Molecular biology laboratories purify DNA, RNA, proteins and cells by binding them to magnetic beads and washing the beads in a series of liquids. By hand, 96 samples take a morning, and pipetting risks carry-over. They need a bench-top 96-well magnetic particle processor that carries the beads from plate to plate, leaves the liquids where they are, and runs a whole protocol unattended.

One person loads it from the front, often wearing gloves, and watches it run through a clear cover. It stands on an ordinary bench under a shelf and is wiped with ethanol. Only disposable ware may touch a sample: standard plates, and a comb of 96 closed sleeves that the laboratory already buys. The machine must take the comb from a plate and return it to one. Drops must not fall into other plates on the way. One plate position must heat.

| Item | Target or limit |
|---|---|
| Volume | 400 a year |
| Size, without cord | at most 780 wide, 680 deep, 400 mm high |
| Mass | at most 25 kg |
| Plates on board | 8, SBS footprint 127.76 x 85.48 mm, wells at 9 mm |
| Plate types | 44 mm high with 8.2 mm square wells; 14.35 mm high with 7 mm round wells |
| Comb | flange of the plate's footprint, 2 mm thick; 45 mm overall; sleeve 5.4 mm outside near the tip, bore 4.5 mm at its floor, 43.3 mm deep |
| Liquid per well | 50 to 1,000 microlitres |
| Mixing speed | at least 100 mm/s |
| Heating, no plate | 25 to 100 °C within 10 minutes |
| Spill kept from the electronics | 1 litre |
| Hand leaning on any plate position | 50 N |
| Force to open the cover | at most 10 N |
| Mains | 100 to 240 V, IEC C14 cord |

The designer's answer:

The comb settles the principle. Magnet rods go down inside its closed sleeves, beads gather on the outside, and comb and rods move together to the next plate. There the rods withdraw and the beads stay behind. So I need two vertical motions over one plate, and a way to bring eight plates under them.

**Eight plates under one head**

In a single row, eight plates take 8 x 85.5 plus seven gaps of 10, or 754 mm. That leaves 26 mm of the permitted width for walls and controls. A bed of four by two fits easily, but then either the head, with both lifts and the drip guard, or the bed itself must move on two horizontal axes. A turntable needs one rotation, keeps the lifts fixed and brings every plate to one loading opening. I choose the turntable.

The plates lie with their long sides radial, centred at a radius of 187. This leaves 15.6 mm of metal between the inner corners of neighbouring nests, and the table is 526 across. Turned the other way, with the same metal between them, the nests' outer corners would lie 13 mm further out.

The tightest fit is a sleeve in a round shallow well: 0.7 mm all round at the plate's top. A motor directly on the spindle, with 200 steps a turn, would move the farthest well 7.5 mm per step. A belt of 160 to 20 teeth brings that to 0.94 mm, and quarter steps to 0.23. The nest is 128.4 x 86.2. Spring fingers centre the plate across its width, and lengthwise it can shift 0.32 each way. The comb has as much play in its holder, which uses up most of the 0.7, so the sleeves' pointed tips have to lead them in.

The table is 10 mm aluminium plate, routed to shape. A 50 N hand at its rim puts 50 x 133 = 6.7 N m on the two webs beside a nest, about 13 MPa. At the spindle it is 13 N m, or 450 N on each of two 6004 bearings set 29 mm apart. Two thumb screws hold the table so that it lifts off for cleaning, and a dowel restores its angle. Tightened to only 0.2 N m, they clamp with about 150 N each, enough to stop the table lifting under that hand.

**Two lifts on one pair of rods**

Separate columns for comb and magnets would have to be aligned with each other to fractions of a millimetre, because a 4 mm rod has only 0.25 mm a side at the sleeve's floor. I put both carriages on the same two 10 mm shafts, 80 mm apart. They are the same milled piece, one turned half round so that each nut meets its own lead screw.

The comb travels 73.5 mm. Its tips then stand 32 mm above a deep plate, which leaves room for the drip guard. A screw of 8 mm lead at 900 rpm gives 120 mm/s for mixing. The magnets need less speed, so theirs has 4 mm lead and runs at 60 mm/s. Their full travel is 126.5 mm.

I set the motor currents so that each lift stalls at about 140 N. The station lies 106 mm in front of the shafts, so a stall gives 15 N m. With the comb down and the shafts taken as pinned at both ends, this tilts them 0.003 rad, or 0.3 mm at the plate.

Each rod is a 3.5 x 54 magnet potted in a stainless tube of 0.2 mm wall. The bushes of the two carriages meet when the rods are 0.3 mm above the sleeves' floors, so a lost step cannot push a rod through a sleeve.

**Letting go of the comb without another motor**

The machine itself must take the comb, so the holder needs a grip that opens without a hand. A solenoid there would add weight and another moving lead. Instead, two sprung jaws hook under the comb's long edges. The spring pulls with about 5 N at 19 mm from the pivot and the hook sits 5 mm from it, so each jaw gives way only above about 19 N.

To open them, I use spare magnet travel. With the comb down in a plate, the last 7 mm of the magnets' upward stroke draws two fingers against pins on the jaws' shafts and turns them 29 degrees. Mixing stops 11 mm short of that contact. A reflective sensor checks that a comb is really there.

**Drops, spills and heat**

A flat stainless shield swings 63 degrees under the raised comb before the table turns. It covers the field of tips with about 2.5 mm to spare. Under the table, a black thermoformed deck forms a trough 10 mm deep that holds about 1.5 litres, with every hole on a raised crest.

Heating all eight nests would need eight heaters and a rotating connection. One heater below the working station rises 10.2 mm through the table's window until its 96 seats meet the wells. In an empty nest it goes on to 22 mm, so that the block stands 9 mm above the table and can be changed. Block, plate and clamp store about 385 J/K. An 80 W foil therefore needs 75 x 385 / 80 = 360 s from 25 to 100 °C, before losses. A separate cut-out opens at 160 °C.

**Making 400 a year**

The housing is ABS, injection moulded in a simple tool and painted. Thermoforming would leave the display's raised lands to be glued on. Most of its walls are 3.5 mm, with 0.6 degree draft. The lid and door are thermoformed polycarbonate, which asks for 3 degree skirts, round edges and no bosses. The chassis is 6.35 mm aluminium sheet, laser cut, and carries everything. Brackets, the magnet arm and the jaws are laser-cut sheet with bends. Carriages and the heater's aluminium parts are milled, the spindle and its housing turned, and the uprights sawn from bar.

I buy the steppers with their lead screws, ball bushes, shafts, bearings, belt and pulleys, magnets, foil heater, display, membrane switches, reed switch, fan and an enclosed 24 V, 150 W supply.

Assembly starts from the chassis: dowels, shafts and fixing blocks, then the table drive and heater. The deck and bowl rim go on, then the table. The holder and magnet carriage slide down the shafts, and the uprights and top plate close the frame. The curved wall, shield and electronics follow, then the housing, plinth and feet. The lid and its door go on last.

**Check against the brief**

- Volume: the processes suit 400 a year; not costed.
- Size: met, 704 x 617 x 361 mm against 780 x 680 x 400; the door's grip adds about 6 mm of width while it points straight to the right.
- Mass: met, 22.3 kg against 25.
- Plates and comb: eight nests of 128.4 x 86.2 take the footprint of 127.76 x 85.48, and the raised comb clears the taller plate by 32 mm. In round wells the comb stops about 1 mm higher, clear of the tapered floor. Entry of the sleeves there, with 0.7 mm all round less the play, and straightness of the 96 rods are to be tested.
- Liquid: 1,000 microlitres rise to about 25 mm with the sleeve in, inside a deep well of 42 mm. Bead recovery from 50 microlitres is to be tested.
- Mixing: 120 mm/s by screw and speed; to be tested in liquid.
- Heating: 6 minutes before losses; to be tested.
- Spill: missed. The deck holds 1.5 litres, but at the heated position liquid can run past the heater and its leads. Before release, the foil, cut-out, probe and their joints need seals that bear the cut-out's 160 °C, and the heater's motor and home sensor need covers that let the heater rise 22 mm. Both are still to be worked out, then tested with 1 litre; the model doesn't have them.
- Hand load: met. With the hand at the rim, the table sees 13 MPa and the spindle 17 at its upper bearing; even tripled by notches, both stay far below the alloy's yield of about 240 MPa.
- Cover force: to be tested, since the door's skirt may drag on the rim.
- Mains: met; the supply takes 100 to 240 V, and the inlet is an IEC C14.
- Drops: the shield covers the tips, but it is flat and parks over a neighbouring plate. Whether drops stay on it as it swings is to be tested; if not, it needs a raised rim.
- Ethanol: not shown. Polycarbonate and ABS can craze where they are stressed, so the moulded and formed parts must be wiped in a test, mounted as in use; any that craze need annealing or another plastic.
- Loading: the door turns aside and needs no room under the shelf; grip and keys are to be tried in gloves.

Lid and door alone would guard the mechanism but not stop it, and a lift can press on a hand with about 140 N. So a rod magnet is glued into the hollow of the door's grip, and a reed switch inside the console, beside the shut grip. The door hangs on the lid, so the switch closes only with the lid on and the door shut. Magnet and switch are then 14 mm apart. When the opening first shows a gap they are 39 mm apart, and the switch opens by 28; to be tested. It feeds a relay on the control board that cuts the 24 V to all motor drivers. Once the door is shut again, the controller homes the lifts first, swings the shield under the comb, and only then homes the table. While loading, the door has to be shut for each turn of the table. One gap is left: a lid raised only at its right side tips about the edge beside the switch, and the magnet can stay near enough to keep it closed. Before release, a second magnet and switch at the lid's right edge, in series with the first, must stop the motors then too. They are still to be worked out; the model doesn't have them.

Besides the missed spill limit and the missing second switch, three weak spots stay open. Without power, and so whenever the door is open, only friction and the motors' detent hold the lifts. Their hold against the lifts' weight must be worked out, above all on the comb's 8 mm lead; if it falls short, the motors need brakes. Liquid that runs past the heater misses the trough, falls through the chassis and leaves by two drains onto the bench; it needs a catch tray, which isn't drawn yet. The sleeves are the only barrier between rods and samples, so a cracked comb contaminates the head. I must ask the buyer whether checking each comb and cleaning the rods is enough; the answer isn't in yet.

design.py (build123d, millimetres) builds the pieces and their assembly, and ends with product, the parts list, where each made piece names the folder of its shop programs. Its other words: bodies: what moves as one, the first standing still; joins: how the copies of a body hold; joints: a tree, each at 0 in the pose drawn; loose: taken away before the rest moves; stops: copies that meet at the end of a range; couples: gears, screws, belts and cables; followers: pushed along until they touch; springs: their two ends; cables: drawn only; order: each copy with the way it comes from, and how far; show: about six seconds of the product at work; bends: pressed aside as the other moves; in_place: wound, tied or threaded where it sits; yearly: how many are made in a year; spec: the ratings, loads, sizes and flows of such a product. Part 1 of 3:

FILE: design.py
"""96-well magnetic particle processor: eight-station turntable, magnet head, comb holder, heater and drip shield."""
from functools import cache
from math import acos, asin, cos, degrees, radians, sin, tan

from build123d import *


# Heights, and sheet gauges
FOOT_H = 6
CHASSIS_Z, CHASSIS_T = 59, 6.35
CHASSIS_TOP = CHASSIS_Z + CHASSIS_T
RIM_Z, TOP_Z = 116, 361
FOIL, THIN, LIGHT, SHIELD_T, MEDIUM, HEAVY, THICK = 0.3, 0.61, 0.91, 1.21, 1.52, 2.28, 3.04
HEAD_TURN = 22.5  # the lifts stand this far round from the back; table and mechanism are drawn along their own y

# Housing, bowl and plinth
WALL, DRAFT = 3.5, 0.6
CORNER_R, SHUT_OFF = WALL / 2, 3  # the mouldings' inside corners, and the lean of edges where cavity and core shut on each other
FACETS_X, LIP_Z = (-390, -233), 270  # between these the console's facets meet at flat angles; above this a lip backs the curved wall's end
RIM_R, RIM_BORE, RIM_SKIRT = 279, 264.5, (216, 432)
BAY_R, BAY_FROM, BAY_TO = 272, 71, 203  # the curved wall behind the table
LIFT_SLOT, LIFT_SLOT_Z, SHIELD_SLOT = (7.8, 12.4), 345, (81.5, 158, 177)
LUGS_AT, LUG_Z = (112.5, 80, 150, 195), 121  # the wall's fixings
BUMPER_AT, BUMPER_Z = 148.5, 340
BACK_AT, BACK_R = (-22, -70), 402  # the housing's outer curve
FRONT_Y, FRONT_KNEE, FRONT_R = -200, 155, 280  # the console's face: upright to the knee, then an arc
FLANK = [(-212, -181), (-215, -215)]
BEVELS = [(45, -13, 280), (-45, 421, 430)]  # the console's bevelled corners: direction, distance, radius
SCOOP_X, SCOOP_Z, SCOOP_R, SCOOP_Y, SCOOP_LEAN = -278, 209, 52, -197.5, 1.8  # the sunk field of the rotation keys
DISPLAY_X, DISPLAY_TILT, WINDOW = -327, 31.5, (74, 55)
KEYPAD_TILT, KEY_D, KEY_H, FILM, SWITCH_T = 23, 14, 0.7, 0.3, 0.4
KEYPAD = [(-76, 101), (66, 101), (88, -31), (47, -49), (28, -95), (-65, -95)]
OK_KEY, ARROW_STEP, ROUND_KEYS = (-26, -20), 16, [(56, -17), (30, -32), (11, -54)]
TURN_PAD_AT, TURN_KEYS = (-250, 55), [(0, 19), (0, 46)]
TAILS, TAIL_SLOT = [(-350, 185), (-250, 185)], (18, 4)  # slots that pass the plugs of the keypads' tails
PLINTH_R, PLINTH_AT, PLINTH_BACK_R, PLINTH_Y, PLINTH_END = 251, (-16, -64), 383, -145, 74
PLINTH_POSTS = [(-360, -112), (-320, 100), (45, 262), (215, -40), (60, -210), (-135, -170)]
POST_BORE, POST_HOLE, POST_WASHER = 23, 7, (5.3, 15, 1.2)  # the holes are wide, for the moulding's scatter
FEET = [(-335, -101), (-298, 90), (42, 236), (192, -36), (54, -186), (-120, -151), (-135, 275)]  # one beside each post, and one under the lifts
DRAINS_Y, DRAIN_D = (160, 215), 10  # in the plinth's floor, under the heater
FRONT_BLOCKS, BACK_BLOCKS, BLOCK, BLOCK_SCREW_X = (-357, -262), (78, 125, 172, 192), (20, 16, 12), -6  # the housing's fixings

# Clear lid and door
LID_R, LID_T, LID_DRAFT, LID_Z, LID_CROWN, LID_HUB_R, LID_EDGE, TRIM_R = 270, 3, 3, 232, 238, 45, 10, 6
DOME_Y, DOME_R, DOME_Z, DOME_DRAFT = 262, 189, 352, 5
LOAD_AT, GATE_HALF, GATE_W, GATE_R, GATE_Z = 247.5, 26, 214, 100, 135  # the loading opening
ARCH = [(-185, 100), (150, 100), (150, 338), (-150, 338), (-150, 215), (-185, 215)]  # where the lid is open to the lifts
DOOR_HALF, DOOR_W, DOOR_AT, DOOR_GAP, DOOR_HUB_R = 29.5, 262, 26.5, 2, 40
GRIP_AT, GRIP_FROM, GRIP_R, GRIP = 23, 185, 5.5, [(-9, 6), (0, -37), (9, 6)]  # the grip's section is a wedge with a round crest
DOOR_SHUT, DOOR_WIDE, DOOR_BORE = -51, 99.5, 10.3
DOOR_MAGNET, DOOR_MAGNET_AT = (4, 10), (10.62, 20)  # in the grip's hollow: out from the lid's face, and up along it
DOOR_SWITCH, DOOR_SWITCH_AT, DOOR_SWITCH_TURN = (6, 6, 20), (5.7, 141), 174.96  # inside the console, beside the shut door's grip
TABS_AT, TAB_W, TAB_H = (57, 277, 347), 16, 3

# Labware: SBS plate, wells 96
PLATE, PITCH, DEEP, SHALLOW, FLANGE_H, COMB_L = (85.48, 127.76), 9, 44, 14.35, 6.1, 45

# Turntable
STATIONS, STATION_R, TABLE_R, TABLE_T = 8, 187, 263, 10
TABLE_Z = RIM_Z - TABLE_T
NEST, NEST_R, NEST_DEPTH, LEDGE = (86.2, 128.4), 2, 6, 3  # SBS nest; its corners clear those of any plate
WEDGE_GAP, WEDGE_R, WEDGE_DEPTH = 10, 254, 4
FINGER_Y, SPRING_SCREW, THUMB_R, SPIGOT_D = 42, (48.5, 17), 32.5, 30
KEY_R, KEY_SLOT = 38, (6, 3.02, 4)  # a dowel in this slot puts the table back at its angle after cleaning
POST_H, POST_R, BOSS_R, DECK_R = 35, 245, 270.5, 274.5
DECK_Z = CHASSIS_TOP + POST_H

# The deck is a tray: its trough holds 1.5 litres, and all its holes lie on the crests
DECK_T, TROUGH_R, TROUGH_DEPTH, TROUGH_SLOPE, ISLAND_R, LIP_W = 2, (120, 265), 10, 30, 7, 2
HEATER_OPENINGS, BELT_OPENING = [(78, 120, 244), (94, 70, 135)], (60, 115)  # width, from, to; width, reach

# Table drive
BEARING_W, BEARING_SPAN, LIP_R, HOUSING_SCREW_R = 12, 29, 18.5, 33
BEARING_Z = CHASSIS_Z - BEARING_SPAN - BEARING_W  # the outer rings lie between the housing's lip and the chassis
HUB_R, HUB_T, TABLE_MOTOR_Y, BELT_Z = 42, 8, -89.4, 73
BIG_PULLEY_R, SMALL_PULLEY_R, BELT_RATIO, PULLEY_TOP, TABLE_FLAG_R = 50.7, 6.1, 8, 82, 45  # 2GT, 160 and 20 teeth
NEMA17 = (42, 40, 31, 3)  # width, length, hole spacing, thread
DOWEL, DOWEL_TIGHT, DOWEL_SLIP = (3, 10), 2.98, 3.02
DOWEL_SLOT = (4, DOWEL_SLIP)  # the second dowel of a pair stands in a slot that points at the first

# Lifts
LIFT_Y, ROD_X, SCREW_X, BUSH_BORE, ROD_TIGHT, LEAD_JOURNAL = 293, 40, 21.5, 19.03, 9.97, (6, 10)
LEAD_PITCH, LEADS = 2, {"comb": 8, "magnets": 4, "heater": 4}  # at 900 rpm the comb mixes at 120 mm/s, and the magnets travel at 60
CARRIAGE, ARM_Y, ARM_SCREW_Z, ARM_DOWEL_Z = (104, 36, 40), 13, 4, -8
BUSH_L, BUSH_DROP = 55, 31  # the long bushes stand out below and above the carriages, and their ends are the stops
COMB_CARRIAGE_Z, MAGNET_CARRIAGE_Z, COMB_DOWN, MAGNETS_UP = 213, 303, 73.5, 18
APPROACH = MAGNET_CARRIAGE_Z - COMB_CARRIAGE_Z - BUSH_L  # here the rods end 0.3 above the sleeves' floors
UPRIGHT, LEFT_UPRIGHT_W, UPRIGHTS_X, UPRIGHT_SCREW, BEAM_Z, BEAM_T = (8, 32), 56, (-76, 70), 9, 345, 8
FLAG_REACH, FLAG_H, SENSOR_EARS, EYE_EARS = 13, 11.5, 19, 15
LIFT_SENSORS = [(ARM_Y + FLAG_REACH, COMB_CARRIAGE_Z + ARM_SCREW_Z), (ARM_Y - FLAG_REACH, MAGNET_CARRIAGE_Z + ARM_SCREW_Z + 15)]  # each flag runs on a line of its own

# Comb holder, from the grid's underside at the station's middle
HOLDER_Z, BAR_Y, BAR_W, BAR_LOW, BAR_HIGH, GRID_SCREW_X, LEAD_IN = 231, 68.2, 8, -4, 10, 30, 1
PIVOT, JOURNAL_D, WEB_X, HOOK_Y, JAW_SCREW_Y, TAIL_HOLE_Z, COMB_EYE_X = (47, 6), 5, 43.1, 42, 48, -13, PITCH / 2

# Comb release: with the comb down in a plate, the magnets' last millimetres upward draw two fingers against pins in the grippers' shafts
JAW_PIN, JAW_PIN_Y, JAW_OPEN, FINGER_X, FINGER_W, FINGER_T, FINGER_FOOT = (2, 20), 278, 29, 60, 20, HEAVY, 7
RELEASE_TRAVEL = 7  # as the holder rises again, the hooks stay open until they are above the comb's flange

# Magnet head
HEAD_PLATE, HEAD_Z, ROD, ROD_WALL, ROD_SEAT = (79, 116, 7), 272, (4, 55), 0.2, 6
MAGNET, MAGNET_SUNK = (3.5, 54), 0.1  # each is potted in its sheath with epoxy
HANGER, HANGER_Y, NOSE_W, NOSE_L, NOSE_TIP = (62, 8, 27), 223, 8, 60, 9
HANGER_Z = HEAD_Z + HEAD_PLATE[2]
HEAD_SCREWS, HANGER_SCREWS = [(-27, 0), (27, 0), (0, -54)], [(x, z) for x in (-20, 20) for z in (5, 16)]
HEAD_DOWELS = [(9, 0), (0, -45)]  # they put a changed head back in its place

# Drip shield, from its pivot
SHIELD_AT, SHIELD_TURN, SHIELD_SWING, SHIELD_MOTOR_Z, SHIELD_ARM_Z = (92, 279), -18, 63, 160, 166
SHIELD = [(10, -132), (129, -151), (141, -79), (88, -52), (37, -39), (37, -9), (4, -9), (4, -40)]
SHIELD_SCREWS, STOP_R, BRACKET_SCREWS_Z = [(10, -14), (31, -14)], 22, (136, 148)
GEAR_MOTOR, SHIELD_EYE = (26, 50, 14), (26.5, -15.5)  # diameter, length, hole spacing; the sensor sees the arm within 2 degrees of its rest

# Heater
HEATER_SCREW_Y, HEATER_PIN_X, HEATER_PIN_L, CARRIER_T, SPACER_H, HEATER_FLAG = 108, 35, 68, 8, 4, (17, 88)
HEATER_LIFT, HEATER_UP = 10.2, 22  # the seats meet the wells; in an empty nest the block rises on, to stand 9 above the table for changing
FLANGED_L, FLANGE_T, FLANGE_HOLES, FLANGE_SEAT = 29, 6, 29, 1.9  # linear bearing LMH10UU
HEATER_PLATE, BLOCK_H, SPACERS, BLOCK_PIN_Y, DIMPLE = (74, 110, 6), 11, (56, 96), 36, (3.5, 2.1)
HEATER_FOIL, CUT_OUT_HOLES, CUT_OUT_TAB = (70, 106, 1), 24, 0.8
CARRIER_Z = CHASSIS_TOP + FLANGE_T
HEATER_Z = CARRIER_Z + CARRIER_T + SPACER_H + MEDIUM + HEATER_FOIL[2]

# Electrics
PANEL_TURN, PANEL_Y, PANEL_W, PANEL_H, PANEL_SCREWS = 158, 396, 130, 110, [(-45, -18), (45, -18)]
FAN_AT, FAN_HOLES, INLET_AT, INLET_HOLES, PORTS_AT, PORT_HOLES = (-24, 68), 50, (33, 62), 40, [(-38, 22), (0, 22)], 25
PANEL_EARTH, WALL_EARTH, EARTHS = (38, 22), (188, 135), [(-362 + 13 * k, 18) for k in range(4)]  # each earth wire has its own screw
BOARD_AT, BOARD, BOARD_HOLES, BOARD_RISE = (-342, -88), (100, 140, 1.6), (90, 130), 10
SUPPLY_TURN, SUPPLY_R, SUPPLY_RISE, SUPPLY_SIZE, SUPPLY_HOLES, CABLE_WAY, GROMMET_D = 158, 305, 10, (159, 30, 97), 117, (-283, -88), 25
DECK_TIES, FLOOR_TIES = [(150, 0), (150, -60), (150, -120)], [(r, a) for r in (257, 272) for a in (150, 165)]  # keep the leads off the belt and the heater
SOCKETS = {"table motor": (43, -48), "heater motor": (43, -24), "magnets motor": (43, 0), "comb motor": (43, 24), "shield motor": (43, 48),  # on the board
           "supply": (-12, 63), "heater": (2, 63), "fan": (-32, 63), "USB": (-44, 46), "serial": (-44, 30), "probe": (-44, 16),
           "comb sensor": (-44, 2), "magnets sensor": (-44, -12), "table sensor": (-44, -26), "heater sensor": (-44, -40), "shield sensor": (-44, -54), "tips sensor": (-28, -42),
           "keypad": (-26, -64), "display": (0, -64), "rotation keypad": (26, -64), "door switch": (36, -64)}

CLEAR = {2.5: 2.9, 3: 3.4, 4: 4.5, 5: 5.5}  # clearance holes
LOW = (Align.CENTER, Align.CENTER, Align.MIN)
HIGH = (Align.CENTER, Align.CENTER, Align.MAX)
UP, DOWN, LEFT, RIGHT, FRONT, BACK = (0, 0, 1), (0, 0, -1), (-1, 0, 0), (1, 0, 0), (0, -1, 0), (0, 1, 0)
SIDES = (1, -1)


def polar(r, angle):
    return r * cos(radians(angle)), r * sin(radians(angle))


def cone(r, z0, z1, draft, at=(0, 0)):
    """A drafted round of radius r at z0; it narrows upward by draft degrees."""
    foot = Plane((*at, z0))
    return Solid.make_cone(r, r - (z1 - z0) * tan(radians(draft)), z1 - z0, foot) if draft else Solid.make_cylinder(r, z1 - z0, foot)


def prism(corners, z0, z1, draft=0):
    with BuildPart(mode=Mode.PRIVATE) as p:
        with BuildSketch(Plane.XY.offset(z0)):
            Polygon(*corners, align=None)
        extrude(amount=z1 - z0, dir=(0, 0, 1), taper=draft)
    return p.part


def sector(start, end, z0, z1, draft=0):
    return prism([(0, 0), *(polar(600, start + (end - start) * k / 3) for k in range(4))], z0, z1, draft)


def facing(x, y, z, way=UP):
    """A place whose z axis points this way."""
    return Plane((x, y, z), z_dir=way).location


def grid(dx, dy, nx=2, ny=2):
    return [((i - (nx - 1) / 2) * dx, (j - (ny - 1) / 2) * dy) for i in range(nx) for j in range(ny)]


def bores(places, d, depth=400, sink=0):
    """Holes, to be subtracted; each goes down from its place. sink: the diameter of a countersink."""
    with BuildPart(mode=Mode.PRIVATE) as p:
        Cylinder(d / 2, depth, align=HIGH)
        if sink:
            Cone(d / 2, sink / 2, (sink - d) / 2, align=HIGH)
    return [(place if isinstance(place, Location) else Pos(*place)) * p.part for place in places]


def turned(*profile):
    """A round piece from its profile of (radius, z)."""
    with BuildPart(mode=Mode.PRIVATE) as p:
        with BuildSketch(Plane.XZ):
            Polygon(*profile, align=None)
        revolve(axis=Axis.Z)
    return p.part


def ring(bore, d, height):
    return turned((bore / 2, 0), (d / 2, 0), (d / 2, height), (bore / 2, height))


def bent(corners, t, radius=1):
    """The section of a sheet t thick that lies to the left of these corners; the inside radius is in thicknesses."""
    p = [Vector(c) for c in corners]
    along = [(b - a).normalized() for a, b in zip(p, p[1:])]
    left = [Vector(-v.Y, v.X) for v in (along[0], *along, along[-1])]
    q = [c + (a + b) * (t / (1 + a.dot(b))) for c, a, b in zip(p, left, left[1:])]
    with BuildSketch(mode=Mode.PRIVATE) as s:
        Polygon(*p, *reversed(q), align=None)
        for k in range(1, len(p) - 1):
            outer, inner = (p[k], q[k]) if along[k - 1].cross(along[k]).Z > 0 else (q[k], p[k])
            fillet(s.vertices().sort_by_distance(inner)[0], radius * t)
            fillet(s.vertices().sort_by_distance(outer)[0], (radius + 1) * t)
    return s.sketch


def on_console(tilt):
    """The plane that touches the console's face where it leans back by tilt."""
    y, z = polar(FRONT_R, tilt)
    return Plane((DISPLAY_X, FRONT_Y + FRONT_R - y, FRONT_KNEE + z), x_dir=RIGHT, z_dir=(0, -y, z))


HEAD = Rot(0, 0, HEAD_TURN)
FACE = on_console(DISPLAY_TILT)
SCOOP = Plane((0, SCOOP_Y, CHASSIS_Z), x_dir=RIGHT, z_dir=(0, *polar(1, 180 - SCOOP_LEAN)))
PANEL = Pos(*BACK_AT) * Rot(0, 0, PANEL_TURN - 90)  # y points out through the connector panel
PANEL_FOOT = PANEL * Pos(0, PANEL_Y, CHASSIS_TOP)
SUPPLY = Rot(0, 0, SUPPLY_TURN - 90) * Pos(0, SUPPLY_R, CHASSIS_TOP + SUPPLY_RISE)
WELLS = grid(PITCH, PITCH, 8, 12)
NESTS = [Rot(0, 0, 360 / STATIONS * k) * Pos(0, STATION_R) for k in range(STATIONS)]
POSTS = [polar(POST_R, 360 / STATIONS * k) for k in range(STATIONS)]
BOSSES = [Rot(0, 0, 360 / STATIONS * k) * Pos(BOSS_R, 0) for k in range(STATIONS)]
LUGS = [Rot(0, 0, a) * facing(BAY_R, 0, LUG_Z, RIGHT) for a in LUGS_AT]
INSIDE = WALL + 0.25 + BLOCK[1] / 2
BLOCKS = [Pos(FRONT_BLOCKS[0], FRONT_Y - 0.9 + INSIDE), Pos(FRONT_BLOCKS[1], SCOOP_Y - 0.95 + INSIDE),
          *(Pos(*BACK_AT) * Rot(0, 0, a - 90) * Pos(0, BACK_R - INSIDE - 0.05) for a in BACK_BLOCKS)]
HOUSING_HOLES = [b * facing(0, INSIDE - 0.05, CHASSIS_TOP + BLOCK[2] / 2, BACK) for b in BLOCKS[2:]]
LEAD_MOTORS = [(SCREW_X, LIFT_Y), (-SCREW_X, LIFT_Y), (0, HEATER_SCREW_Y)]
MOTOR_SCREWS = [(x + u, y + v) for x, y in LEAD_MOTORS for u, v in grid(NEMA17[2], NEMA17[2])]
TABLE_MOTOR_AT = HEAD * Pos(0, TABLE_MOTOR_Y) * Rot(0, 0, 45)  # turned, so that a key reaches its screws beside the belt
TENSION_SCREWS = [TABLE_MOTOR_AT * Pos(x, y) * Rot(0, 0, -45) for x, y in grid(NEMA17[2], NEMA17[2])]
UPRIGHT_SCREWS = [(x, LIFT_Y + s * UPRIGHT_SCREW) for x in UPRIGHTS_X for s in SIDES]
HOUSING_SCREWS = [polar(HOUSING_SCREW_R, 45 + 90 * k) for k in range(4)]
HOUSING_DOWELS = grid(2 * HOUSING_SCREW_R, 0, 2, 1)
HEATER_PINS = [(s * HEATER_PIN_X, HEATER_SCREW_Y) for s in SIDES]
BUSH_SCREWS = [(x, y + s * FLANGE_HOLES / 2) for x, y in HEATER_PINS for s in SIDES]
HEATER_HOLES = [*grid(*SPACERS), *grid(0, CUT_OUT_HOLES, 1, 2)]
HEATER_SENSOR = HEAD * Pos(HEATER_FLAG[0], HEATER_FLAG[1] - FLAG_REACH, CHASSIS_TOP) * Rot(0, 0, 90)
BOARD_POSTS = [(BOARD_AT[0] + x, BOARD_AT[1] + y) for x, y in grid(*BOARD_HOLES)]
SENSOR_NUTS = [HEAD * Pos(TABLE_FLAG_R + FLAG_REACH + s * SENSOR_EARS / 2, 0) for s in SIDES]
NUT_SCREWS = grid(0, 16, 1, 2)
THUMBS = [polar(THUMB_R, a - HEAD_TURN) for a in (0, 180)]
TABLE_KEY = Rot(0, 0, 90 - HEAD_TURN) * Pos(KEY_R, 0)
WALL_EARTH_AT = Rot(0, 0, WALL_EARTH[0]) * facing(BAY_R, 0, WALL_EARTH[1], RIGHT)


# Housing, bowl and plinth

def console(reach, radius, inset, turn=0):
    """All that lies behind a face which stands upright, reach from the axis, and leans back in an arc above the knee."""
    y, r = inset - reach, radius - inset
    with BuildPart() as p:
        with BuildSketch(Plane.YZ):
            with BuildLine():
                Polyline((y + r, FRONT_KNEE + r), (700, FRONT_KNEE + r), (700, 0), (y - FRONT_KNEE * tan(radians(DRAFT)), 0), (y, FRONT_KNEE))
                RadiusArc((y, FRONT_KNEE), (y + r, FRONT_KNEE + r), r)
            make_face()
        extrude(amount=700, both=True)
    return Rot(0, 0, turn) * p.part


def scoop(inset):
    """The sunk field, with its sloping bank. Inside, its wall is thinner and it runs on upward, so that the core draws."""
    top, inset = SCOOP_Z - CHASSIS_Z + 20 * inset, 0.6 * inset
    with BuildPart() as p:
        for rise, grow in ((-inset, 0), (10 - inset, 24)):
            with BuildSketch(SCOOP.offset(rise)) as s:
                with Locations((SCOOP_X - grow - inset / 4, top + grow)):
                    Rectangle(110, 500, align=(Align.MIN, Align.MAX))
                fillet(s.vertices().group_by(Axis.Y)[-1].sort_by(Axis.X)[0], SCOOP_R + grow)
        loft(ruled=True)
    return p.part


@cache
def housing_body(inset):
    """The housing's outer shape, or with an inset the room within it."""
    lean = (RIM_Z - CHASSIS_Z + 10) * tan(radians(DRAFT))
    with BuildPart() as p:
        add(cone(BACK_R - inset, CHASSIS_Z, TOP_Z - inset, DRAFT, BACK_AT))
        add(console(-FRONT_Y, FRONT_R, inset), mode=Mode.INTERSECT)
        for turn, reach, radius in BEVELS:
            add(console(reach, radius, inset, turn), mode=Mode.INTERSECT)
        with BuildSketch(Plane.XY.offset(CHASSIS_Z - 10)) as table_side:
            Polygon(polar(BAY_R, BAY_TO), *FLANK, (FLANK[1][0], -600), (600, -600), (600, 0), polar(600, BAY_FROM), polar(100, BAY_FROM), align=None)
            offset(amount=inset - lean, kind=Kind.INTERSECTION)
        extrude(table_side.sketch, TOP_Z, taper=-DRAFT, mode=Mode.SUBTRACT)
        add(scoop(inset), mode=Mode.SUBTRACT)
    return p.part


def housing_corner(edge):
    """Whether two of the housing's walls meet at this edge of the room within it."""
    x, y, z = edge @ 0.5
    return z > CHASSIS_Z + 1 and Vector(x, y).length > BAY_R and not edge.is_interior and not (y < 0 and FACETS_X[0] < x < FACETS_X[1])


@cache
def housing_room():
    """All that the core forms: the inside, the open bay, the notches for the bowl rim and for the connector panel."""
    bay_foot = BAY_R + MEDIUM + 0.2 + (TOP_Z - CHASSIS_Z) * tan(radians(DRAFT))
    with BuildPart() as p:
        add(housing_body(WALL))
        fillet(p.edges().filter_by(housing_corner), CORNER_R)
        with BuildSketch(FACE.offset(-WALL - 2)):  # two lands that the display is bonded to
            with GridLocations(WINDOW[0] + 7, 0, 2, 1):
                Rectangle(4, 80)
        extrude(amount=4, taper=-5, mode=Mode.SUBTRACT)
        add(cone(bay_foot, CHASSIS_Z, TOP_Z, DRAFT) & sector(BAY_FROM - 10, BAY_TO + 0.7, CHASSIS_Z, TOP_Z, DRAFT))
        add(cone(bay_foot + WALL, CHASSIS_Z, LIP_Z, DRAFT) & sector(BAY_TO - 10, BAY_TO + 0.7, CHASSIS_Z, TOP_Z, DRAFT))
        add(cone(RIM_R + 2, CHASSIS_Z, RIM_Z + 0.5, 1) & sector(BAY_FROM - 10, 90, CHASSIS_Z, TOP_Z))
        add(prism([polar(RIM_R + 6, BAY_TO - 3), (FLANK[0][0] - 8, FLANK[0][1] - 2), (-150, FLANK[0][1] - 2), (-150, -80)], CHASSIS_Z, RIM_Z + 0.5, 1))
        add(PANEL * prism([(-PANEL_W / 2, 380), (PANEL_W / 2, 380), (PANEL_W / 2, 410), (-PANEL_W / 2, 410)], CHASSIS_Z, CHASSIS_Z + PANEL_H, SHUT_OFF))
    return p.part


def console_openings():
    with BuildPart() as p:
        with BuildSketch(Plane.XZ.offset(-FACE.origin.Y - 30)):
            with Locations((DISPLAY_X, FACE.origin.Z - 1)):
                RectangleRounded(WINDOW[0] - 1, WINDOW[1] * cos(radians(DISPLAY_TILT)), 1.5)
        extrude(amount=60, taper=-1)
        with BuildSketch(Plane.XZ.offset(-FRONT_Y - 20)):
            with Locations(*TAILS):
                Rectangle(*TAIL_SLOT)
        extrude(amount=25, taper=-1)
    return p.part


def make_housing():
    with BuildPart() as p:
        add(housing_body(0))
        add([housing_room(), console_openings()], mode=Mode.SUBTRACT)
        add(bores([place * Pos(0, 0, 1) for place in HOUSING_HOLES], CLEAR[5], WALL + 2), mode=Mode.SUBTRACT)  # wide, for the moulding's scatter
    return p.part


def make_fixing_block():
    """Screwed to the chassis; those at the back take the housing's screws, those in front back the console"""
    with BuildPart() as p:
        Box(*BLOCK, align=LOW)
        add(bores([(BLOCK_SCREW_X, 0, BLOCK[2]), facing(0, BLOCK[1] / 2, BLOCK[2] / 2, BACK)], 4), mode=Mode.SUBTRACT)
    return p.part


def make_bay_wall():
    middle = 90 + HEAD_TURN
    with BuildPart() as p:
        with Locations((0, 0, RIM_Z)):
            add(ring(2 * BAY_R, 2 * (BAY_R + MEDIUM), TOP_Z - RIM_Z))
        add(sector(BAY_FROM - 0.1, BAY_TO + 0.6, CHASSIS_Z, TOP_Z, DRAFT), mode=Mode.INTERSECT)
        for s in SIDES:
            add(sector(middle + s * LIFT_SLOT[0], middle + s * LIFT_SLOT[1], RIM_Z, LIFT_SLOT_Z), mode=Mode.SUBTRACT)
            add(sector(middle + s * 2.5, middle + s * LIFT_SLOT[1], LIFT_SLOT_Z - MEDIUM, LIFT_SLOT_Z), mode=Mode.SUBTRACT)
        add(sector(SHIELD_SLOT[0], middle - LIFT_SLOT[0], *SHIELD_SLOT[1:]), mode=Mode.SUBTRACT)
        add(bores([lug * Pos(0, 0, 5) for lug in LUGS[:1]], CLEAR[3], 10) + bores([lug * Pos(0, 0, 5) for lug in LUGS[1:]], 3, 10), mode=Mode.SUBTRACT)
        add(bores([WALL_EARTH_AT * Pos(0, 0, 5)], 4, 10), mode=Mode.SUBTRACT)
    return p.part


def plinth_body(inset):
    with BuildPart() as p:
        with BuildSketch(Plane.XY.offset(CHASSIS_Z)) as s:
            with Locations(PLINTH_AT):
                Circle(PLINTH_BACK_R)
            Polygon((-500, PLINTH_Y), (0, PLINTH_Y), (0, 0), polar(600, PLINTH_END), (-500, 600), align=None, mode=Mode.INTERSECT)
            Circle(PLINTH_R)
            fillet(s.vertices(), 7)
            offset(amount=-inset)
        extrude(amount=FOOT_H + inset - CHASSIS_Z, taper=1)
        for at in PLINTH_POSTS:  # hollow posts carry the chassis
            post = cone(POST_BORE / 2 + inset, FOOT_H, CHASSIS_Z - WALL + inset, 1, at)
            add(post.fillet(CORNER_R + inset, post.edges().group_by(Axis.Z)[-1]), mode=Mode.SUBTRACT)
        if inset:
            fillet(p.edges().group_by(Axis.Z)[0], CORNER_R)
    return p.part


def make_plinth():
    with BuildPart() as p:
        add(plinth_body(0))
        add(plinth_body(WALL), mode=Mode.SUBTRACT)
        add(bores([(*at, CHASSIS_Z) for at in PLINTH_POSTS], POST_HOLE, WALL), mode=Mode.SUBTRACT)
        add([HEAD * cone(DRAIN_D / 2, FOOT_H, FOOT_H + WALL, 2, (0, y)) for y in DRAINS_Y], mode=Mode.SUBTRACT)
    return p.part


@cache
def rim_room():
    """All that the core forms: the inside, less the bosses for the deck, and the skirt's gap behind the bay."""
    deck_top = DECK_Z + DECK_T
    with BuildPart() as p:
        add(cone(RIM_R + 0.5 - WALL, CHASSIS_Z, RIM_Z - WALL, 1))
        fillet(p.edges().group_by(Axis.Z)[-1], CORNER_R)
        add(sector(RIM_SKIRT[1], RIM_SKIRT[0] + 360, CHASSIS_Z, DECK_Z, SHUT_OFF))
        with BuildSketch(Plane.XY.offset(deck_top)):
            with Locations(*BOSSES):
                Circle(3)
                Rectangle(7, 1.8, align=(Align.MIN, Align.CENTER))
        extrude(amount=RIM_Z - deck_top, taper=-DRAFT, mode=Mode.SUBTRACT)
        add([boss * cone(1.2, deck_top, deck_top + 10.5, 0.5) for boss in BOSSES])
    return p.part


def make_bowl_rim():
    with BuildPart() as p:
        add(cone(RIM_R + 0.5, CHASSIS_Z, RIM_Z, 1))
        add([rim_room(), cone(RIM_BORE, RIM_Z - WALL, RIM_Z, -1)], mode=Mode.SUBTRACT)
        with BuildSketch(Plane.XY.offset(RIM_Z)):  # slots for the lid's tabs
            with Locations(*[Rot(0, 0, a) * Pos(LID_R - LID_T / 2, 0) for a in TABS_AT]):
                Rectangle(LID_T + 1.2, TAB_W + 1)
        extrude(amount=-WALL, taper=1, mode=Mode.SUBTRACT)
        with BuildSketch(Plane.XY.offset(RIM_Z)):  # forked lugs for the bay wall
            with Locations(*[Rot(0, 0, a) * Pos(BAY_R + MEDIUM + 1.75, s * 6.2) for a in LUGS_AT for s in SIDES]):
                Rectangle(3.5, 8)
        extrude(amount=10, taper=DRAFT)
    return p.part


def deck_body(inset):
    """All that lies under the deck's upper face, or with an inset under its lower one."""
    top, back, run = DECK_T - inset, inset * tan(radians(45 - TROUGH_SLOPE / 2)), TROUGH_DEPTH * tan(radians(TROUGH_SLOPE))
    floor, grow = top - TROUGH_DEPTH, run - back
    with BuildPart() as trough:
        add(cone(TROUGH_R[1] - grow, floor, top, -TROUGH_SLOPE))
        add([cone(TROUGH_R[0] + grow, floor, top, TROUGH_SLOPE), *(cone(ISLAND_R + grow, floor, top, TROUGH_SLOPE, at) for at in POSTS)], mode=Mode.SUBTRACT)
        for width, start, end in HEATER_OPENINGS:
            with BuildSketch(Plane.XY.offset(floor)):
                with Locations(HEAD * Pos(0, (start + end) / 2)):
                    RectangleRounded(width + 2 * (LIP_W + grow), end - start + 2 * (LIP_W + grow), 4 + LIP_W + grow)
            extrude(amount=TROUGH_DEPTH, taper=TROUGH_SLOPE, mode=Mode.SUBTRACT)
    with BuildPart() as p:
        with Locations((0, 0, top)):
            Box(600, 600, 30, align=HIGH)
        add(trough.part, mode=Mode.SUBTRACT)
    return p.part


def deck_plan():
    """With an opening for the heater, and one for the spindle, the belt and its tension screws."""
    with BuildSketch() as openings:
        Circle(HUB_R + 2)
        Rectangle(*BELT_OPENING, align=(Align.CENTER, Align.MAX))
        fillet(openings.vertices().filter_by(lambda v: v.Y < -1), 12)
        for width, start, end in HEATER_OPENINGS:
            with Locations((0, (start + end) / 2)):
                Rectangle(width, end - start)
        fillet(openings.vertices().filter_by(lambda v: v.Y > HUB_R + 5), 3.5)
    with BuildSketch() as s:
        Circle(DECK_R)
        add(HEAD * openings.sketch, mode=Mode.SUBTRACT)
    return s.sketch


def make_deck():
    with BuildPart() as p:
        extrude(deck_plan(), 20, both=True)
        add(deck_body(0), mode=Mode.INTERSECT)
        add(deck_body(DECK_T), mode=Mode.SUBTRACT)
        add(bores([(x, y, DECK_T) for x, y in POSTS], CLEAR[4], DECK_T) + bores([b * Pos(0, 0, DECK_T) for b in BOSSES + SENSOR_NUTS], CLEAR[3], DECK_T), mode=Mode.SUBTRACT)
    return p.part


def make_chassis():
    """The floor plate that carries everything"""
    head = lambda spots: [HEAD * Pos(x, y, CHASSIS_T) for x, y in spots]
    flat = lambda spots: [Pos(x, y, CHASSIS_T) for x, y in spots]
    with BuildPart() as p:
        with BuildSketch() as s:
            with Locations(BACK_AT):
                Circle(BACK_R - WALL - 0.7)
            Polygon((-440, -155), (-394, -196.5), (-300, -196.5), (-285, -193), (-226, -193), (-226, -175), polar(285, RIM_SKIRT[0] - 2), (0, 0),
                    polar(600, RIM_SKIRT[1] + 0.5), (-500, 600), align=None, mode=Mode.INTERSECT)
            Circle(DECK_R)
            fillet(s.vertices(), 3)
            with Locations(*[(-345 + 14 * k, -167) for k in range(6)]):  # air inlet
                SlotOverall(26, 7, 90, mode=Mode.SUBTRACT)
            with Locations(HEAD * Pos(0, TABLE_MOTOR_Y)):  # the table motor slides, to tension the belt
                SlotCenterToCenter(3, 23, 90, mode=Mode.SUBTRACT)
            with Locations(CABLE_WAY):
                Circle(GROMMET_D / 2, mode=Mode.SUBTRACT)
            with Locations(*TENSION_SCREWS):
                SlotCenterToCenter(3, 4.5, 90, mode=Mode.SUBTRACT)
            with Locations(*[HEAD * Pos(s * (FINGER_X + FINGER_T / 2), LIFT_Y) for s in SIDES]):  # the release fingers pass
                SlotCenterToCenter(CARRIAGE[1], 6, 90, mode=Mode.SUBTRACT)
            with Locations(HEAD * Pos(0, STATION_R + 3)):  # what drips past the heater falls through, to the plinth's drains
                RectangleRounded(HEATER_PLATE[0] + 8, HEATER_PLATE[1] + 2, 6, mode=Mode.SUBTRACT)
        extrude(amount=CHASSIS_T)
        for places, d in ((flat([(0, 0)]), 2 * LIP_R), (head(LEAD_MOTORS), 22.5), (head(MOTOR_SCREWS), CLEAR[3]), (head(UPRIGHT_SCREWS), CLEAR[4]),
                          (head((s * ROD_X, LIFT_Y) for s in SIDES), ROD_TIGHT), (head(HEATER_PINS), BUSH_BORE), (head(HOUSING_DOWELS), DOWEL_TIGHT),
                          (flat(PLINTH_POSTS), 5), (flat(POSTS + EARTHS) + head(HOUSING_SCREWS + BUSH_SCREWS), 4),
                          (flat(BOARD_POSTS) + [HEATER_SENSOR * Pos(s * SENSOR_EARS / 2, 0) for s in SIDES], 3),
                          ([PANEL * Pos(x, PANEL_Y + y, CHASSIS_T) for x, y in PANEL_SCREWS], 4), ([b * Pos(BLOCK_SCREW_X, 0, CHASSIS_T) for b in BLOCKS[:2]], CLEAR[4]),
                          ([SUPPLY * Pos(s * SUPPLY_HOLES / 2, 0) for s in SIDES], CLEAR[3])):
            add(bores(places, d), mode=Mode.SUBTRACT)
        add(bores([b * facing(BLOCK_SCREW_X, 0, 0, DOWN) for b in BLOCKS[2:]], CLEAR[4], sink=9), mode=Mode.SUBTRACT)
    return p.part


# Keypads: an embossed film on a bought membrane switch

def key(shape, inset):
    """An embossed key: a disc, a square or an arrow."""
    with BuildPart() as p:
        with BuildSketch(Plane.XY.offset(-1)):
            if shape == "round":
                Circle(KEY_D / 2 + 1 - 0.4 * inset)
            elif shape == "square":
                Rectangle(KEY_D + 3 - 0.8 * inset, KEY_D - 0.8 * inset)
            else:
                RegularPolygon(KEY_D * 0.75 - 0.8 * inset, 3)
        extrude(amount=1 + FILM + KEY_H - inset, taper=45)
    return p.part


def keypad_body(inset):
    """All that lies behind the keypad's face, or with an inset behind its back."""
    seat = lambda x, y, turn=0: Pos(x, 0, -FRONT_R) * Rot(-degrees(asin(y / FRONT_R)), 0, 0) * Pos(0, 0, FRONT_R) * Rot(0, 0, turn)
    with BuildPart() as p:
        with Locations((0, 0, -FRONT_R)):
            Cylinder(FRONT_R + FILM - inset, 220, rotation=(0, 90, 0))
        add([seat(x, y) * key("round", inset) for x, y in ROUND_KEYS])
        add(seat(*OK_KEY) * key("square", inset))
        add([seat(OK_KEY[0] + polar(ARROW_STEP, a)[0], OK_KEY[1] + polar(ARROW_STEP, a)[1], a) * key("arrow", inset) for a in (0, 90, 180, 270)])
    return p.part


def keypad_outline(window=True):
    """The film has a window; the switch layer under it runs on across the display as a clear, sealed pane."""
    with BuildSketch() as s:
        with BuildLine():
            Polyline(*KEYPAD[4:], *KEYPAD[:3])
            ThreePointArc(*KEYPAD[2:5])
        make_face()
        fillet(s.vertices(), 2)
        if window:
            with Locations((0, FRONT_R * sin(radians(DISPLAY_TILT - KEYPAD_TILT)))):
                RectangleRounded(*WINDOW, 1.5, mode=Mode.SUBTRACT)
    return s.sketch


def make_keypad():
    with BuildPart() as p:
        extrude(keypad_outline(), 30, both=True)
        add(keypad_body(0), mode=Mode.INTERSECT)
        add(keypad_body(FILM), mode=Mode.SUBTRACT)
    return p.part


def turn_pad_body(inset):
    with BuildPart() as p:
        with Locations((0, 45, FILM - inset)):
            Box(80, 130, 20, align=HIGH)
        with Locations(*TURN_KEYS):
            add(key("round", inset))
    return p.part


def turn_pad_outline():
    with BuildSketch() as s:
        with BuildLine():
            Polyline((-20, 55), (-20, 0), (22, 0), (20, 90))
            RadiusArc((20, 90), (-20, 55), -37)
        make_face()
        fillet(s.vertices().filter_by(lambda v: v.Y != 55), 2)
    return s.sketch


def make_rotation_keypad():
    with BuildPart() as p:
        extrude(turn_pad_outline(), 5, both=True)
        add(turn_pad_body(0), mode=Mode.INTERSECT)
        add(turn_pad_body(FILM), mode=Mode.SUBTRACT)
    return p.part


def membrane_switch(outline, film_back, seat):
    """The switch layer between a keypad's film and its seat; its domes fill the embossed keys"""
    return Pos(0, 0, SWITCH_T) * (extrude(outline, 30, both=True) & film_back) - seat


# Clear lid and door

def lid_profile(inset, foot):
    """The lid's skirt and top, inset from the outer face: foot, shoulder, crown."""
    r = lambda z: LID_R - inset - (z - RIM_Z) * tan(radians(LID_DRAFT))
    return (r(foot), foot), (r(LID_Z - inset), LID_Z - inset), (LID_HUB_R, LID_CROWN - inset)


def lid_round(inset, foot):
    with BuildPart() as p:
        with BuildSketch(Plane.XZ) as s:
            Polygon((0, foot), *lid_profile(inset, foot), (0, LID_CROWN - inset), align=None)
            fillet(s.vertices().sort_by(Axis.X)[-2], LID_EDGE - inset)
        revolve(axis=Axis.Z)
    return p.part


def lid_body(inset, foot=RIM_Z - TAB_H):
    with BuildPart() as p:
        add(cone(LID_R - 0.5 - inset, RIM_Z, DOME_Z - inset, LID_DRAFT))
        add(HEAD * cone(DOME_R - inset, LID_Z - 30, DOME_Z, DOME_DRAFT, (0, DOME_Y)), mode=Mode.INTERSECT)
        fillet([e for e in p.edges() if e.bounding_box().size.Z > 50], 2 * LID_EDGE - inset)
        fillet(p.edges().group_by(Axis.Z)[-1], LID_EDGE - inset)
        add(lid_round(inset, foot))
        fillet(p.edges().filter_by_position(Axis.Z, LID_Z - 5, LID_CROWN).filter_by(GeomType.BSPLINE).sort_by(SortBy.LENGTH)[-1], 4 + inset)
    return p.part


def gate_plan():
    """The loading opening from above, toward -y."""
    knee = GATE_W / 2 / tan(radians(GATE_HALF))
    with BuildSketch() as s:
        Polygon((0, 0), (-GATE_W / 2, -knee), (-GATE_W / 2, -290), (GATE_W / 2, -290), (GATE_W / 2, -knee), align=None)
        Circle(GATE_R, mode=Mode.SUBTRACT)
        fillet(s.vertices(), TRIM_R)
    return s.sketch


def gate_front():
    with BuildSketch() as s:
        with Locations((0, GATE_Z)):
            RectangleRounded(GATE_W, 110, TRIM_R, align=(Align.CENTER, Align.MIN))
    return s.sketch


def arch():
    with BuildSketch() as s:
        Polygon(*ARCH, align=None)
        fillet(s.vertices(), 8)
    return s.sketch


def make_lid():
    gate = Rot(0, 0, LOAD_AT + 90)
    with BuildPart() as p:
        add(lid_body(0))
        add(lid_body(LID_T), mode=Mode.SUBTRACT)
        extrude(gate * Pos(0, 0, LID_Z - 15) * gate_plan(), 30, mode=Mode.SUBTRACT)
        extrude(gate * (Plane.XZ.offset(235) * gate_front()), 50, mode=Mode.SUBTRACT)
        extrude(HEAD * (Plane.XZ.offset(-290) * arch()), 110, mode=Mode.SUBTRACT)
        with BuildSketch(Plane.XY.offset(RIM_Z)):  # the skirt's edge, all but three tabs
            Circle(LID_R + 5)
            with Locations(*[Rot(0, 0, a) * Pos(LID_R, 0) for a in TABS_AT]):
                Rectangle(20, TAB_W, mode=Mode.SUBTRACT)
        extrude(amount=-TAB_H, mode=Mode.SUBTRACT)
        add(bores([(0, 0, LID_CROWN)], CLEAR[5], 10), mode=Mode.SUBTRACT)
    return p.part


def door_body(inset, foot=RIM_Z - 10):
    """A round that covers the lid, with the raised grip; inset from the door's outer face."""
    low, shoulder, crown = (Vector(r, 0, z) for r, z in lid_profile(0, foot - 10))
    ridge = shoulder + (crown - shoulder) * ((shoulder.X - GRIP_FROM) / (shoulder.X - crown.X))
    with BuildPart() as grip:
        with BuildLine():
            FilletPolyline(low, shoulder, ridge, ridge + Vector(-35, 0, -18), radius=14)
        with BuildSketch(Plane(low, x_dir=BACK, z_dir=shoulder - low)) as s:
            Polygon(*GRIP, align=None)
            fillet(s.vertices().sort_by(Axis.Y)[0], GRIP_R)
            offset(amount=-inset)
        sweep()
    with BuildPart() as p:
        add(lid_round(inset - DOOR_GAP - LID_T, foot))
        add(Rot(0, 0, -90 - GRIP_AT) * grip.part)
        fillet(p.edges(Select.NEW).filter_by_position(Axis.Z, RIM_Z, DOME_Z), 5 + inset)
    return p.part


def door_plan():
    knee = DOOR_W / 2 / tan(radians(DOOR_HALF))
    with BuildSketch() as s:
        Polygon((0, 0), (-DOOR_W / 2, -knee), (-DOOR_W / 2, -300), (DOOR_W / 2, -300), (DOOR_W / 2, -knee), align=None)
        Circle(DOOR_HUB_R)
        fillet(s.vertices().filter_by(lambda v: -100 < v.Y < -10), 30)
    return s.sketch


def make_door():
    with BuildPart() as p:
        extrude(Pos(0, 0, RIM_Z + 0.2) * door_plan(), 150, dir=UP)
        add(door_body(0), mode=Mode.INTERSECT)
        add([door_body(LID_T), *bores([(0, 0, LID_CROWN + 10)], DOOR_BORE, 20)], mode=Mode.SUBTRACT)
    return p.part


CAP = [(2, -12), (2.5, -11.5), (2.5, -2), (1.9, -2), (1.9, 0), (5, 0), (5, 5.6), (15, 5.6), (15, 7.6), (14, 8.6)]  # M5 stud, pivot, head
THUMB_SCREW = [(2, -17), (2.5, -16.5), (2.5, -2), (1.9, -2), (1.9, 0), (8, 0), (8, 8.5), (7.5, 9)]


def make_pivot_cap():
    return turned((0, CAP[0][1]), *CAP, (0, CAP[-1][1]))


# Turntable and its drive

def make_thumb_screw():
    top = THUMB_SCREW[-1][1]
    with BuildPart() as p:
        add(turned((0, THUMB_SCREW[0][1]), *THUMB_SCREW, (0, top)))
        with Locations((0, 0, top)):
            Box(20, 2, 2.5, align=HIGH, mode=Mode.SUBTRACT)
    return p.part


def nest_window():
    """The opening under a plate, with four notches for the springs' fingers."""
    with BuildSketch() as s:
        Rectangle(NEST[0] - 2 * LEDGE, NEST[1] - 2 * LEDGE)
        with GridLocations(0, 2 * FINGER_Y, 1, 2):
            Rectangle(NEST[0] + 5, 11)
        fillet(s.vertices(), 2.5)
    return s.sketch


def wedge():
    """The pocket between two stations."""
    apex = (NEST[0] / 2 + WEDGE_GAP) / sin(radians(180 / STATIONS))
    with BuildSketch() as s:
        Circle(WEDGE_R)
        Polygon((apex, 0), *[(apex + polar(200, a)[0], polar(200, a)[1]) for a in (-180 / STATIONS, 180 / STATIONS)], align=None, mode=Mode.INTERSECT)
        fillet(s.vertices().filter_by(lambda v: abs(v.Y) > 1 or v.X < STATION_R), 5)
    return Rot(0, 0, 90 + 180 / STATIONS) * s.sketch


def make_turntable():
    with BuildPart() as p:
        Cylinder(TABLE_R, TABLE_T, align=LOW)
        with BuildSketch(Plane.XY.offset(TABLE_T)):
            with Locations(*NESTS):
                RectangleRounded(*NEST, NEST_R)
            with PolarLocations(0, STATIONS):
                add(wedge())
        extrude(amount=-WEDGE_DEPTH, mode=Mode.SUBTRACT)
        chamfer(p.edges().group_by(Axis.Z)[-1], 1)
        with BuildSketch(Plane.XY.offset(TABLE_T)):
            with Locations(*NESTS):
                RectangleRounded(*NEST, NEST_R)
        extrude(amount=-NEST_DEPTH, mode=Mode.SUBTRACT)
        with BuildSketch():
            with Locations(*NESTS):
                add(nest_window())
        extrude(amount=TABLE_T, mode=Mode.SUBTRACT)
        add(bores([nest * Pos(x, y, TABLE_T) for nest in NESTS for x, y in grid(2 * SPRING_SCREW[0], 2 * SPRING_SCREW[1])], 3), mode=Mode.SUBTRACT)
        add(bores([(x, y, TABLE_T) for x, y in THUMBS], CLEAR[5]) + bores([(0, 0, 3.5)], SPIGOT_D), mode=Mode.SUBTRACT)
        with BuildSketch():
            with Locations(TABLE_KEY):
                SlotOverall(*KEY_SLOT[:2])
        extrude(amount=KEY_SLOT[2], mode=Mode.SUBTRACT)
    return p.part


def make_plate_spring():
    root, touch = NEST[0] / 2 + 0.9, PLATE[0] / 2 - 0.4
    with BuildPart() as p:
        extrude(Plane.XZ * bent([(touch + 1.4, TABLE_T + 0.3), (touch, 7.5), (root, -FOIL), (root + 9, -FOIL)], FOIL, 4), FINGER_Y + 2.5, both=True)
        with Locations((root + 2, 0)):
            Box(10, 2 * FINGER_Y - 5, 30, align=(Align.MAX, Align.CENTER, Align.CENTER), mode=Mode.SUBTRACT)
        add(bores([(SPRING_SCREW[0], s * SPRING_SCREW[1], 1) for s in SIDES], 3.2), mode=Mode.SUBTRACT)
    return p.part


SHOULDER_Z, HUB_Z = BEARING_SPAN + BEARING_W, TABLE_Z - BEARING_Z
SPINDLE_END = 0.5  # short of the lower ring's face, so that the end washer clamps the inner rings
SPINDLE = [(9.5, SPINDLE_END), (10.005, SPINDLE_END + 0.5), (10.005, SHOULDER_Z), (12.49, SHOULDER_Z), (12.49, HUB_Z - HUB_T), (HUB_R, HUB_Z - HUB_T),
           (HUB_R, HUB_Z), (SPIGOT_D / 2 - 0.02, HUB_Z), (SPIGOT_D / 2 - 0.02, HUB_Z + 2.5), (SPIGOT_D / 2 - 0.5, HUB_Z + 3)]
SET_SCREW_Z = PULLEY_TOP + 4
BEARING_HOUSING = [(27, -3), (27, SHOULDER_Z - 6), (39, SHOULDER_Z - 6), (39, SHOULDER_Z),
                   (21.5, SHOULDER_Z), (20.99, SHOULDER_Z - 0.5), (20.99, 0), (LIP_R, 0), (LIP_R, -3)]  # seat for bearings 6004
OUTER_SPACER, INNER_SPACER = (2 * LIP_R, 41.8, BEARING_SPAN - BEARING_W), (20.2, 25, BEARING_SPAN - BEARING_W)


def make_spindle():
    with BuildPart() as p:
        add(turned((0, SPINDLE_END), *SPINDLE, (0, SPINDLE[-1][1])))
        add(bores([facing(0, 0, SPINDLE_END, DOWN)], 8, 20) + bores([(x, y, HUB_Z) for x, y in THUMBS], 5, HUB_T), mode=Mode.SUBTRACT)
        add(bores([TABLE_KEY * Pos(0, 0, HUB_Z)], DOWEL_TIGHT, HUB_T), mode=Mode.SUBTRACT)
        with Locations((0, 16.5, SET_SCREW_Z - BEARING_Z)):  # the flat for the pulley's set screw
            Box(30, 10, 9.525, mode=Mode.SUBTRACT)
    return p.part


def make_bearing_housing():
    with BuildPart() as p:
        add(turned(*BEARING_HOUSING))
        add(bores([(x, y, SHOULDER_Z) for x, y in HOUSING_SCREWS], CLEAR[4], 6) + bores([(*HOUSING_DOWELS[0], SHOULDER_Z)], DOWEL_SLIP, 6), mode=Mode.SUBTRACT)
        with BuildSketch(Plane.XY.offset(SHOULDER_Z)):
            with Locations(HOUSING_DOWELS[1]):
                SlotOverall(*DOWEL_SLOT)
        extrude(amount=-6, mode=Mode.SUBTRACT)
    return p.part


def make_outer_spacer():
    return ring(*OUTER_SPACER)


def make_inner_spacer():
    return ring(*INNER_SPACER)


def make_flag():
    """Its blade cuts a home sensor's beam."""
    with BuildPart() as p:
        extrude(Plane.XZ * bent([(-5, 0), (FLAG_REACH + LIGHT / 2, 0), (FLAG_REACH + LIGHT / 2, FLAG_H)], LIGHT), 5, both=True)
        Hole(CLEAR[4] / 2)
    return p.part

# Lifts

def upright(width, holes, d):
    height = BEAM_Z - CHASSIS_TOP
    with BuildPart() as p:
        with Locations((0, (width - UPRIGHT[1]) / 2)):
            Box(UPRIGHT[0], width, height, align=LOW)
        add(bores([facing(0, s * UPRIGHT_SCREW, z, way) for s in SIDES for z, way in ((0, DOWN), (height, UP))], 4, 13), mode=Mode.SUBTRACT)
        add(bores([facing(UPRIGHT[0] / 2, y, z - CHASSIS_TOP, RIGHT) for y, z in holes], d), mode=Mode.SUBTRACT)
    return p.part


def make_left_upright():
    return upright(LEFT_UPRIGHT_W, [(y + s * SENSOR_EARS / 2, z) for s in SIDES for y, z in LIFT_SENSORS], 3)


def make_right_upright():
    return upright(UPRIGHT[1], [(0, z) for z in BRACKET_SCREWS_Z], 4)


def make_cross_beam():
    with BuildPart() as p:
        with BuildSketch():
            with Locations((sum(UPRIGHTS_X) / 2, 0)):
                RectangleRounded(UPRIGHTS_X[1] - UPRIGHTS_X[0] + UPRIGHT[0] + 2, UPRIGHT[1], 2)
        extrude(amount=BEAM_T)
        for spots, d in ((grid(2 * ROD_X, 0, 2, 1), 10.02), (grid(2 * SCREW_X, 0, 2, 1), 9.98), ([(x, y - LIFT_Y) for x, y in UPRIGHT_SCREWS], CLEAR[4])):
            add(bores([(x, y, BEAM_T) for x, y in spots], d), mode=Mode.SUBTRACT)
        add(bores([facing(s * ROD_X, UPRIGHT[1] / 2, BEAM_T / 2, BACK) for s in SIDES], 4, UPRIGHT[1] / 2), mode=Mode.SUBTRACT)
    return p.part


def make_carriage():
    """The nut is below; the magnets' carriage is the same piece turned round."""
    w, t, h = CARRIAGE
    sides = lambda z: [facing(s * w / 2, y, z, (s, 0, 0)) for s in SIDES for y in (ARM_Y, -ARM_Y)]
    with BuildPart() as p:
        with BuildSketch() as s:
            Rectangle(w, t)
            with GridLocations(0, t + 8, 1, 2):  # clears the wall's middle fixing
                Circle(14, mode=Mode.SUBTRACT)
            fillet(s.vertices(), 1)
        extrude(amount=h / 2, both=True)
        add(bores([(s * ROD_X, 0, h) for s in SIDES], BUSH_BORE) + bores([(s * SCREW_X, 0, h) for s in SIDES], 10.2), mode=Mode.SUBTRACT)
        add(bores([facing(SCREW_X + x, y, -h / 2, DOWN) for x, y in NUT_SCREWS], 3, 9), mode=Mode.SUBTRACT)
        dowel_hole = turned((0, 0), (DOWEL_TIGHT / 2, 0), (DOWEL_TIGHT / 2, -9), (0, -9.9))
        add(bores(sides(ARM_SCREW_Z), 4, 12) + [place * dowel_hole for place in sides(ARM_DOWEL_Z)], mode=Mode.SUBTRACT)
    return p.part


def make_release_finger():
    """From its screws on the magnet arm; its foot lifts a jaw's pin"""
    out, w = FINGER_X - CARRIAGE[0] / 2 - HEAVY, CARRIAGE[1]
    foot = HOLDER_Z + PIVOT[1] - JAW_PIN[0] / 2 - COMB_DOWN + RELEASE_TRAVEL - (MAGNET_CARRIAGE_Z + ARM_SCREW_Z + MAGNETS_UP)
    with BuildPart() as p:
        extrude(Plane.XZ * bent([(0, 6), (0, -16), (out, -30), (out, foot - FINGER_FOOT)], FINGER_T), w / 2, both=True)
        with BuildSketch(Plane.YZ):
            with Locations((0, (foot - 6) / 2)):
                with GridLocations(w + FINGER_W, 0, 2, 1):
                    RectangleRounded(w, -6 - foot, 2)
            with GridLocations(2 * ARM_Y, 0, 2, 1):
                Circle(CLEAR[4] / 2)
        extrude(amount=2 * out, mode=Mode.SUBTRACT)
    return p.part


# Comb holder

SIDE_DOWELS = [(LIFT_Y - STATION_R + s * ARM_Y, COMB_CARRIAGE_Z - HOLDER_Z + ARM_DOWEL_Z) for s in SIDES]


def make_side_arm():
    """Behind the wall it steps down to the carriage, where two dowels set it level."""
    middle, front = LIFT_Y - STATION_R, -BAR_Y - BAR_W / 2
    rear, step, z = middle + CARRIAGE[1] / 2, middle - CARRIAGE[1] / 2, COMB_CARRIAGE_Z - HOLDER_Z
    low, high = z + ARM_DOWEL_Z - 5, z + CARRIAGE[2] / 2
    with BuildPart() as p:
        with BuildSketch() as s:
            Polygon((front, BAR_LOW - 1), (step - 13, BAR_LOW - 1), (step - 2, low), (rear, low), (rear, high), (step, high), (step - 8, 21), (front + 20, BAR_HIGH), (front, BAR_HIGH), align=None)
            fillet(s.vertices(), 2)
            for spots, d in ((grid(2 * BAR_Y, 0, 2, 1), 3.1), ([(middle + s * ARM_Y, z + ARM_SCREW_Z) for s in SIDES], CLEAR[4]), (SIDE_DOWELS[:1], DOWEL_SLIP)):
                with Locations(*spots):
                    Circle(d / 2, mode=Mode.SUBTRACT)
            with Locations(SIDE_DOWELS[1]):
                SlotOverall(*DOWEL_SLOT, mode=Mode.SUBTRACT)
        extrude(amount=THICK)
    return p.part


def make_holder_bar():
    """Carries the grid and the grippers' shafts, and locates the comb's end."""
    w = CARRIAGE[0]
    with BuildPart() as p:
        with Locations((0, 0, BAR_LOW)):
            Box(w, BAR_W, BAR_HIGH - BAR_LOW, align=LOW)
        chamfer(p.edges().group_by(Axis.Z)[0], LEAD_IN)
        Box(2 * WEB_X + 0.2, BAR_W, BAR_HIGH, align=LOW, mode=Mode.SUBTRACT)
        add(bores([(x, 0, 0) for s in SIDES for x in (s * GRID_SCREW_X, COMB_EYE_X + s * EYE_EARS / 2)], 2.5), mode=Mode.SUBTRACT)
        add(bores([facing(s * PIVOT[0], BAR_W, PIVOT[1], BACK) for s in SIDES], JOURNAL_D), mode=Mode.SUBTRACT)
        add(bores([facing(s * w / 2, 0, 0, (s, 0, 0)) for s in SIDES], 3, 7), mode=Mode.SUBTRACT)
    return p.part
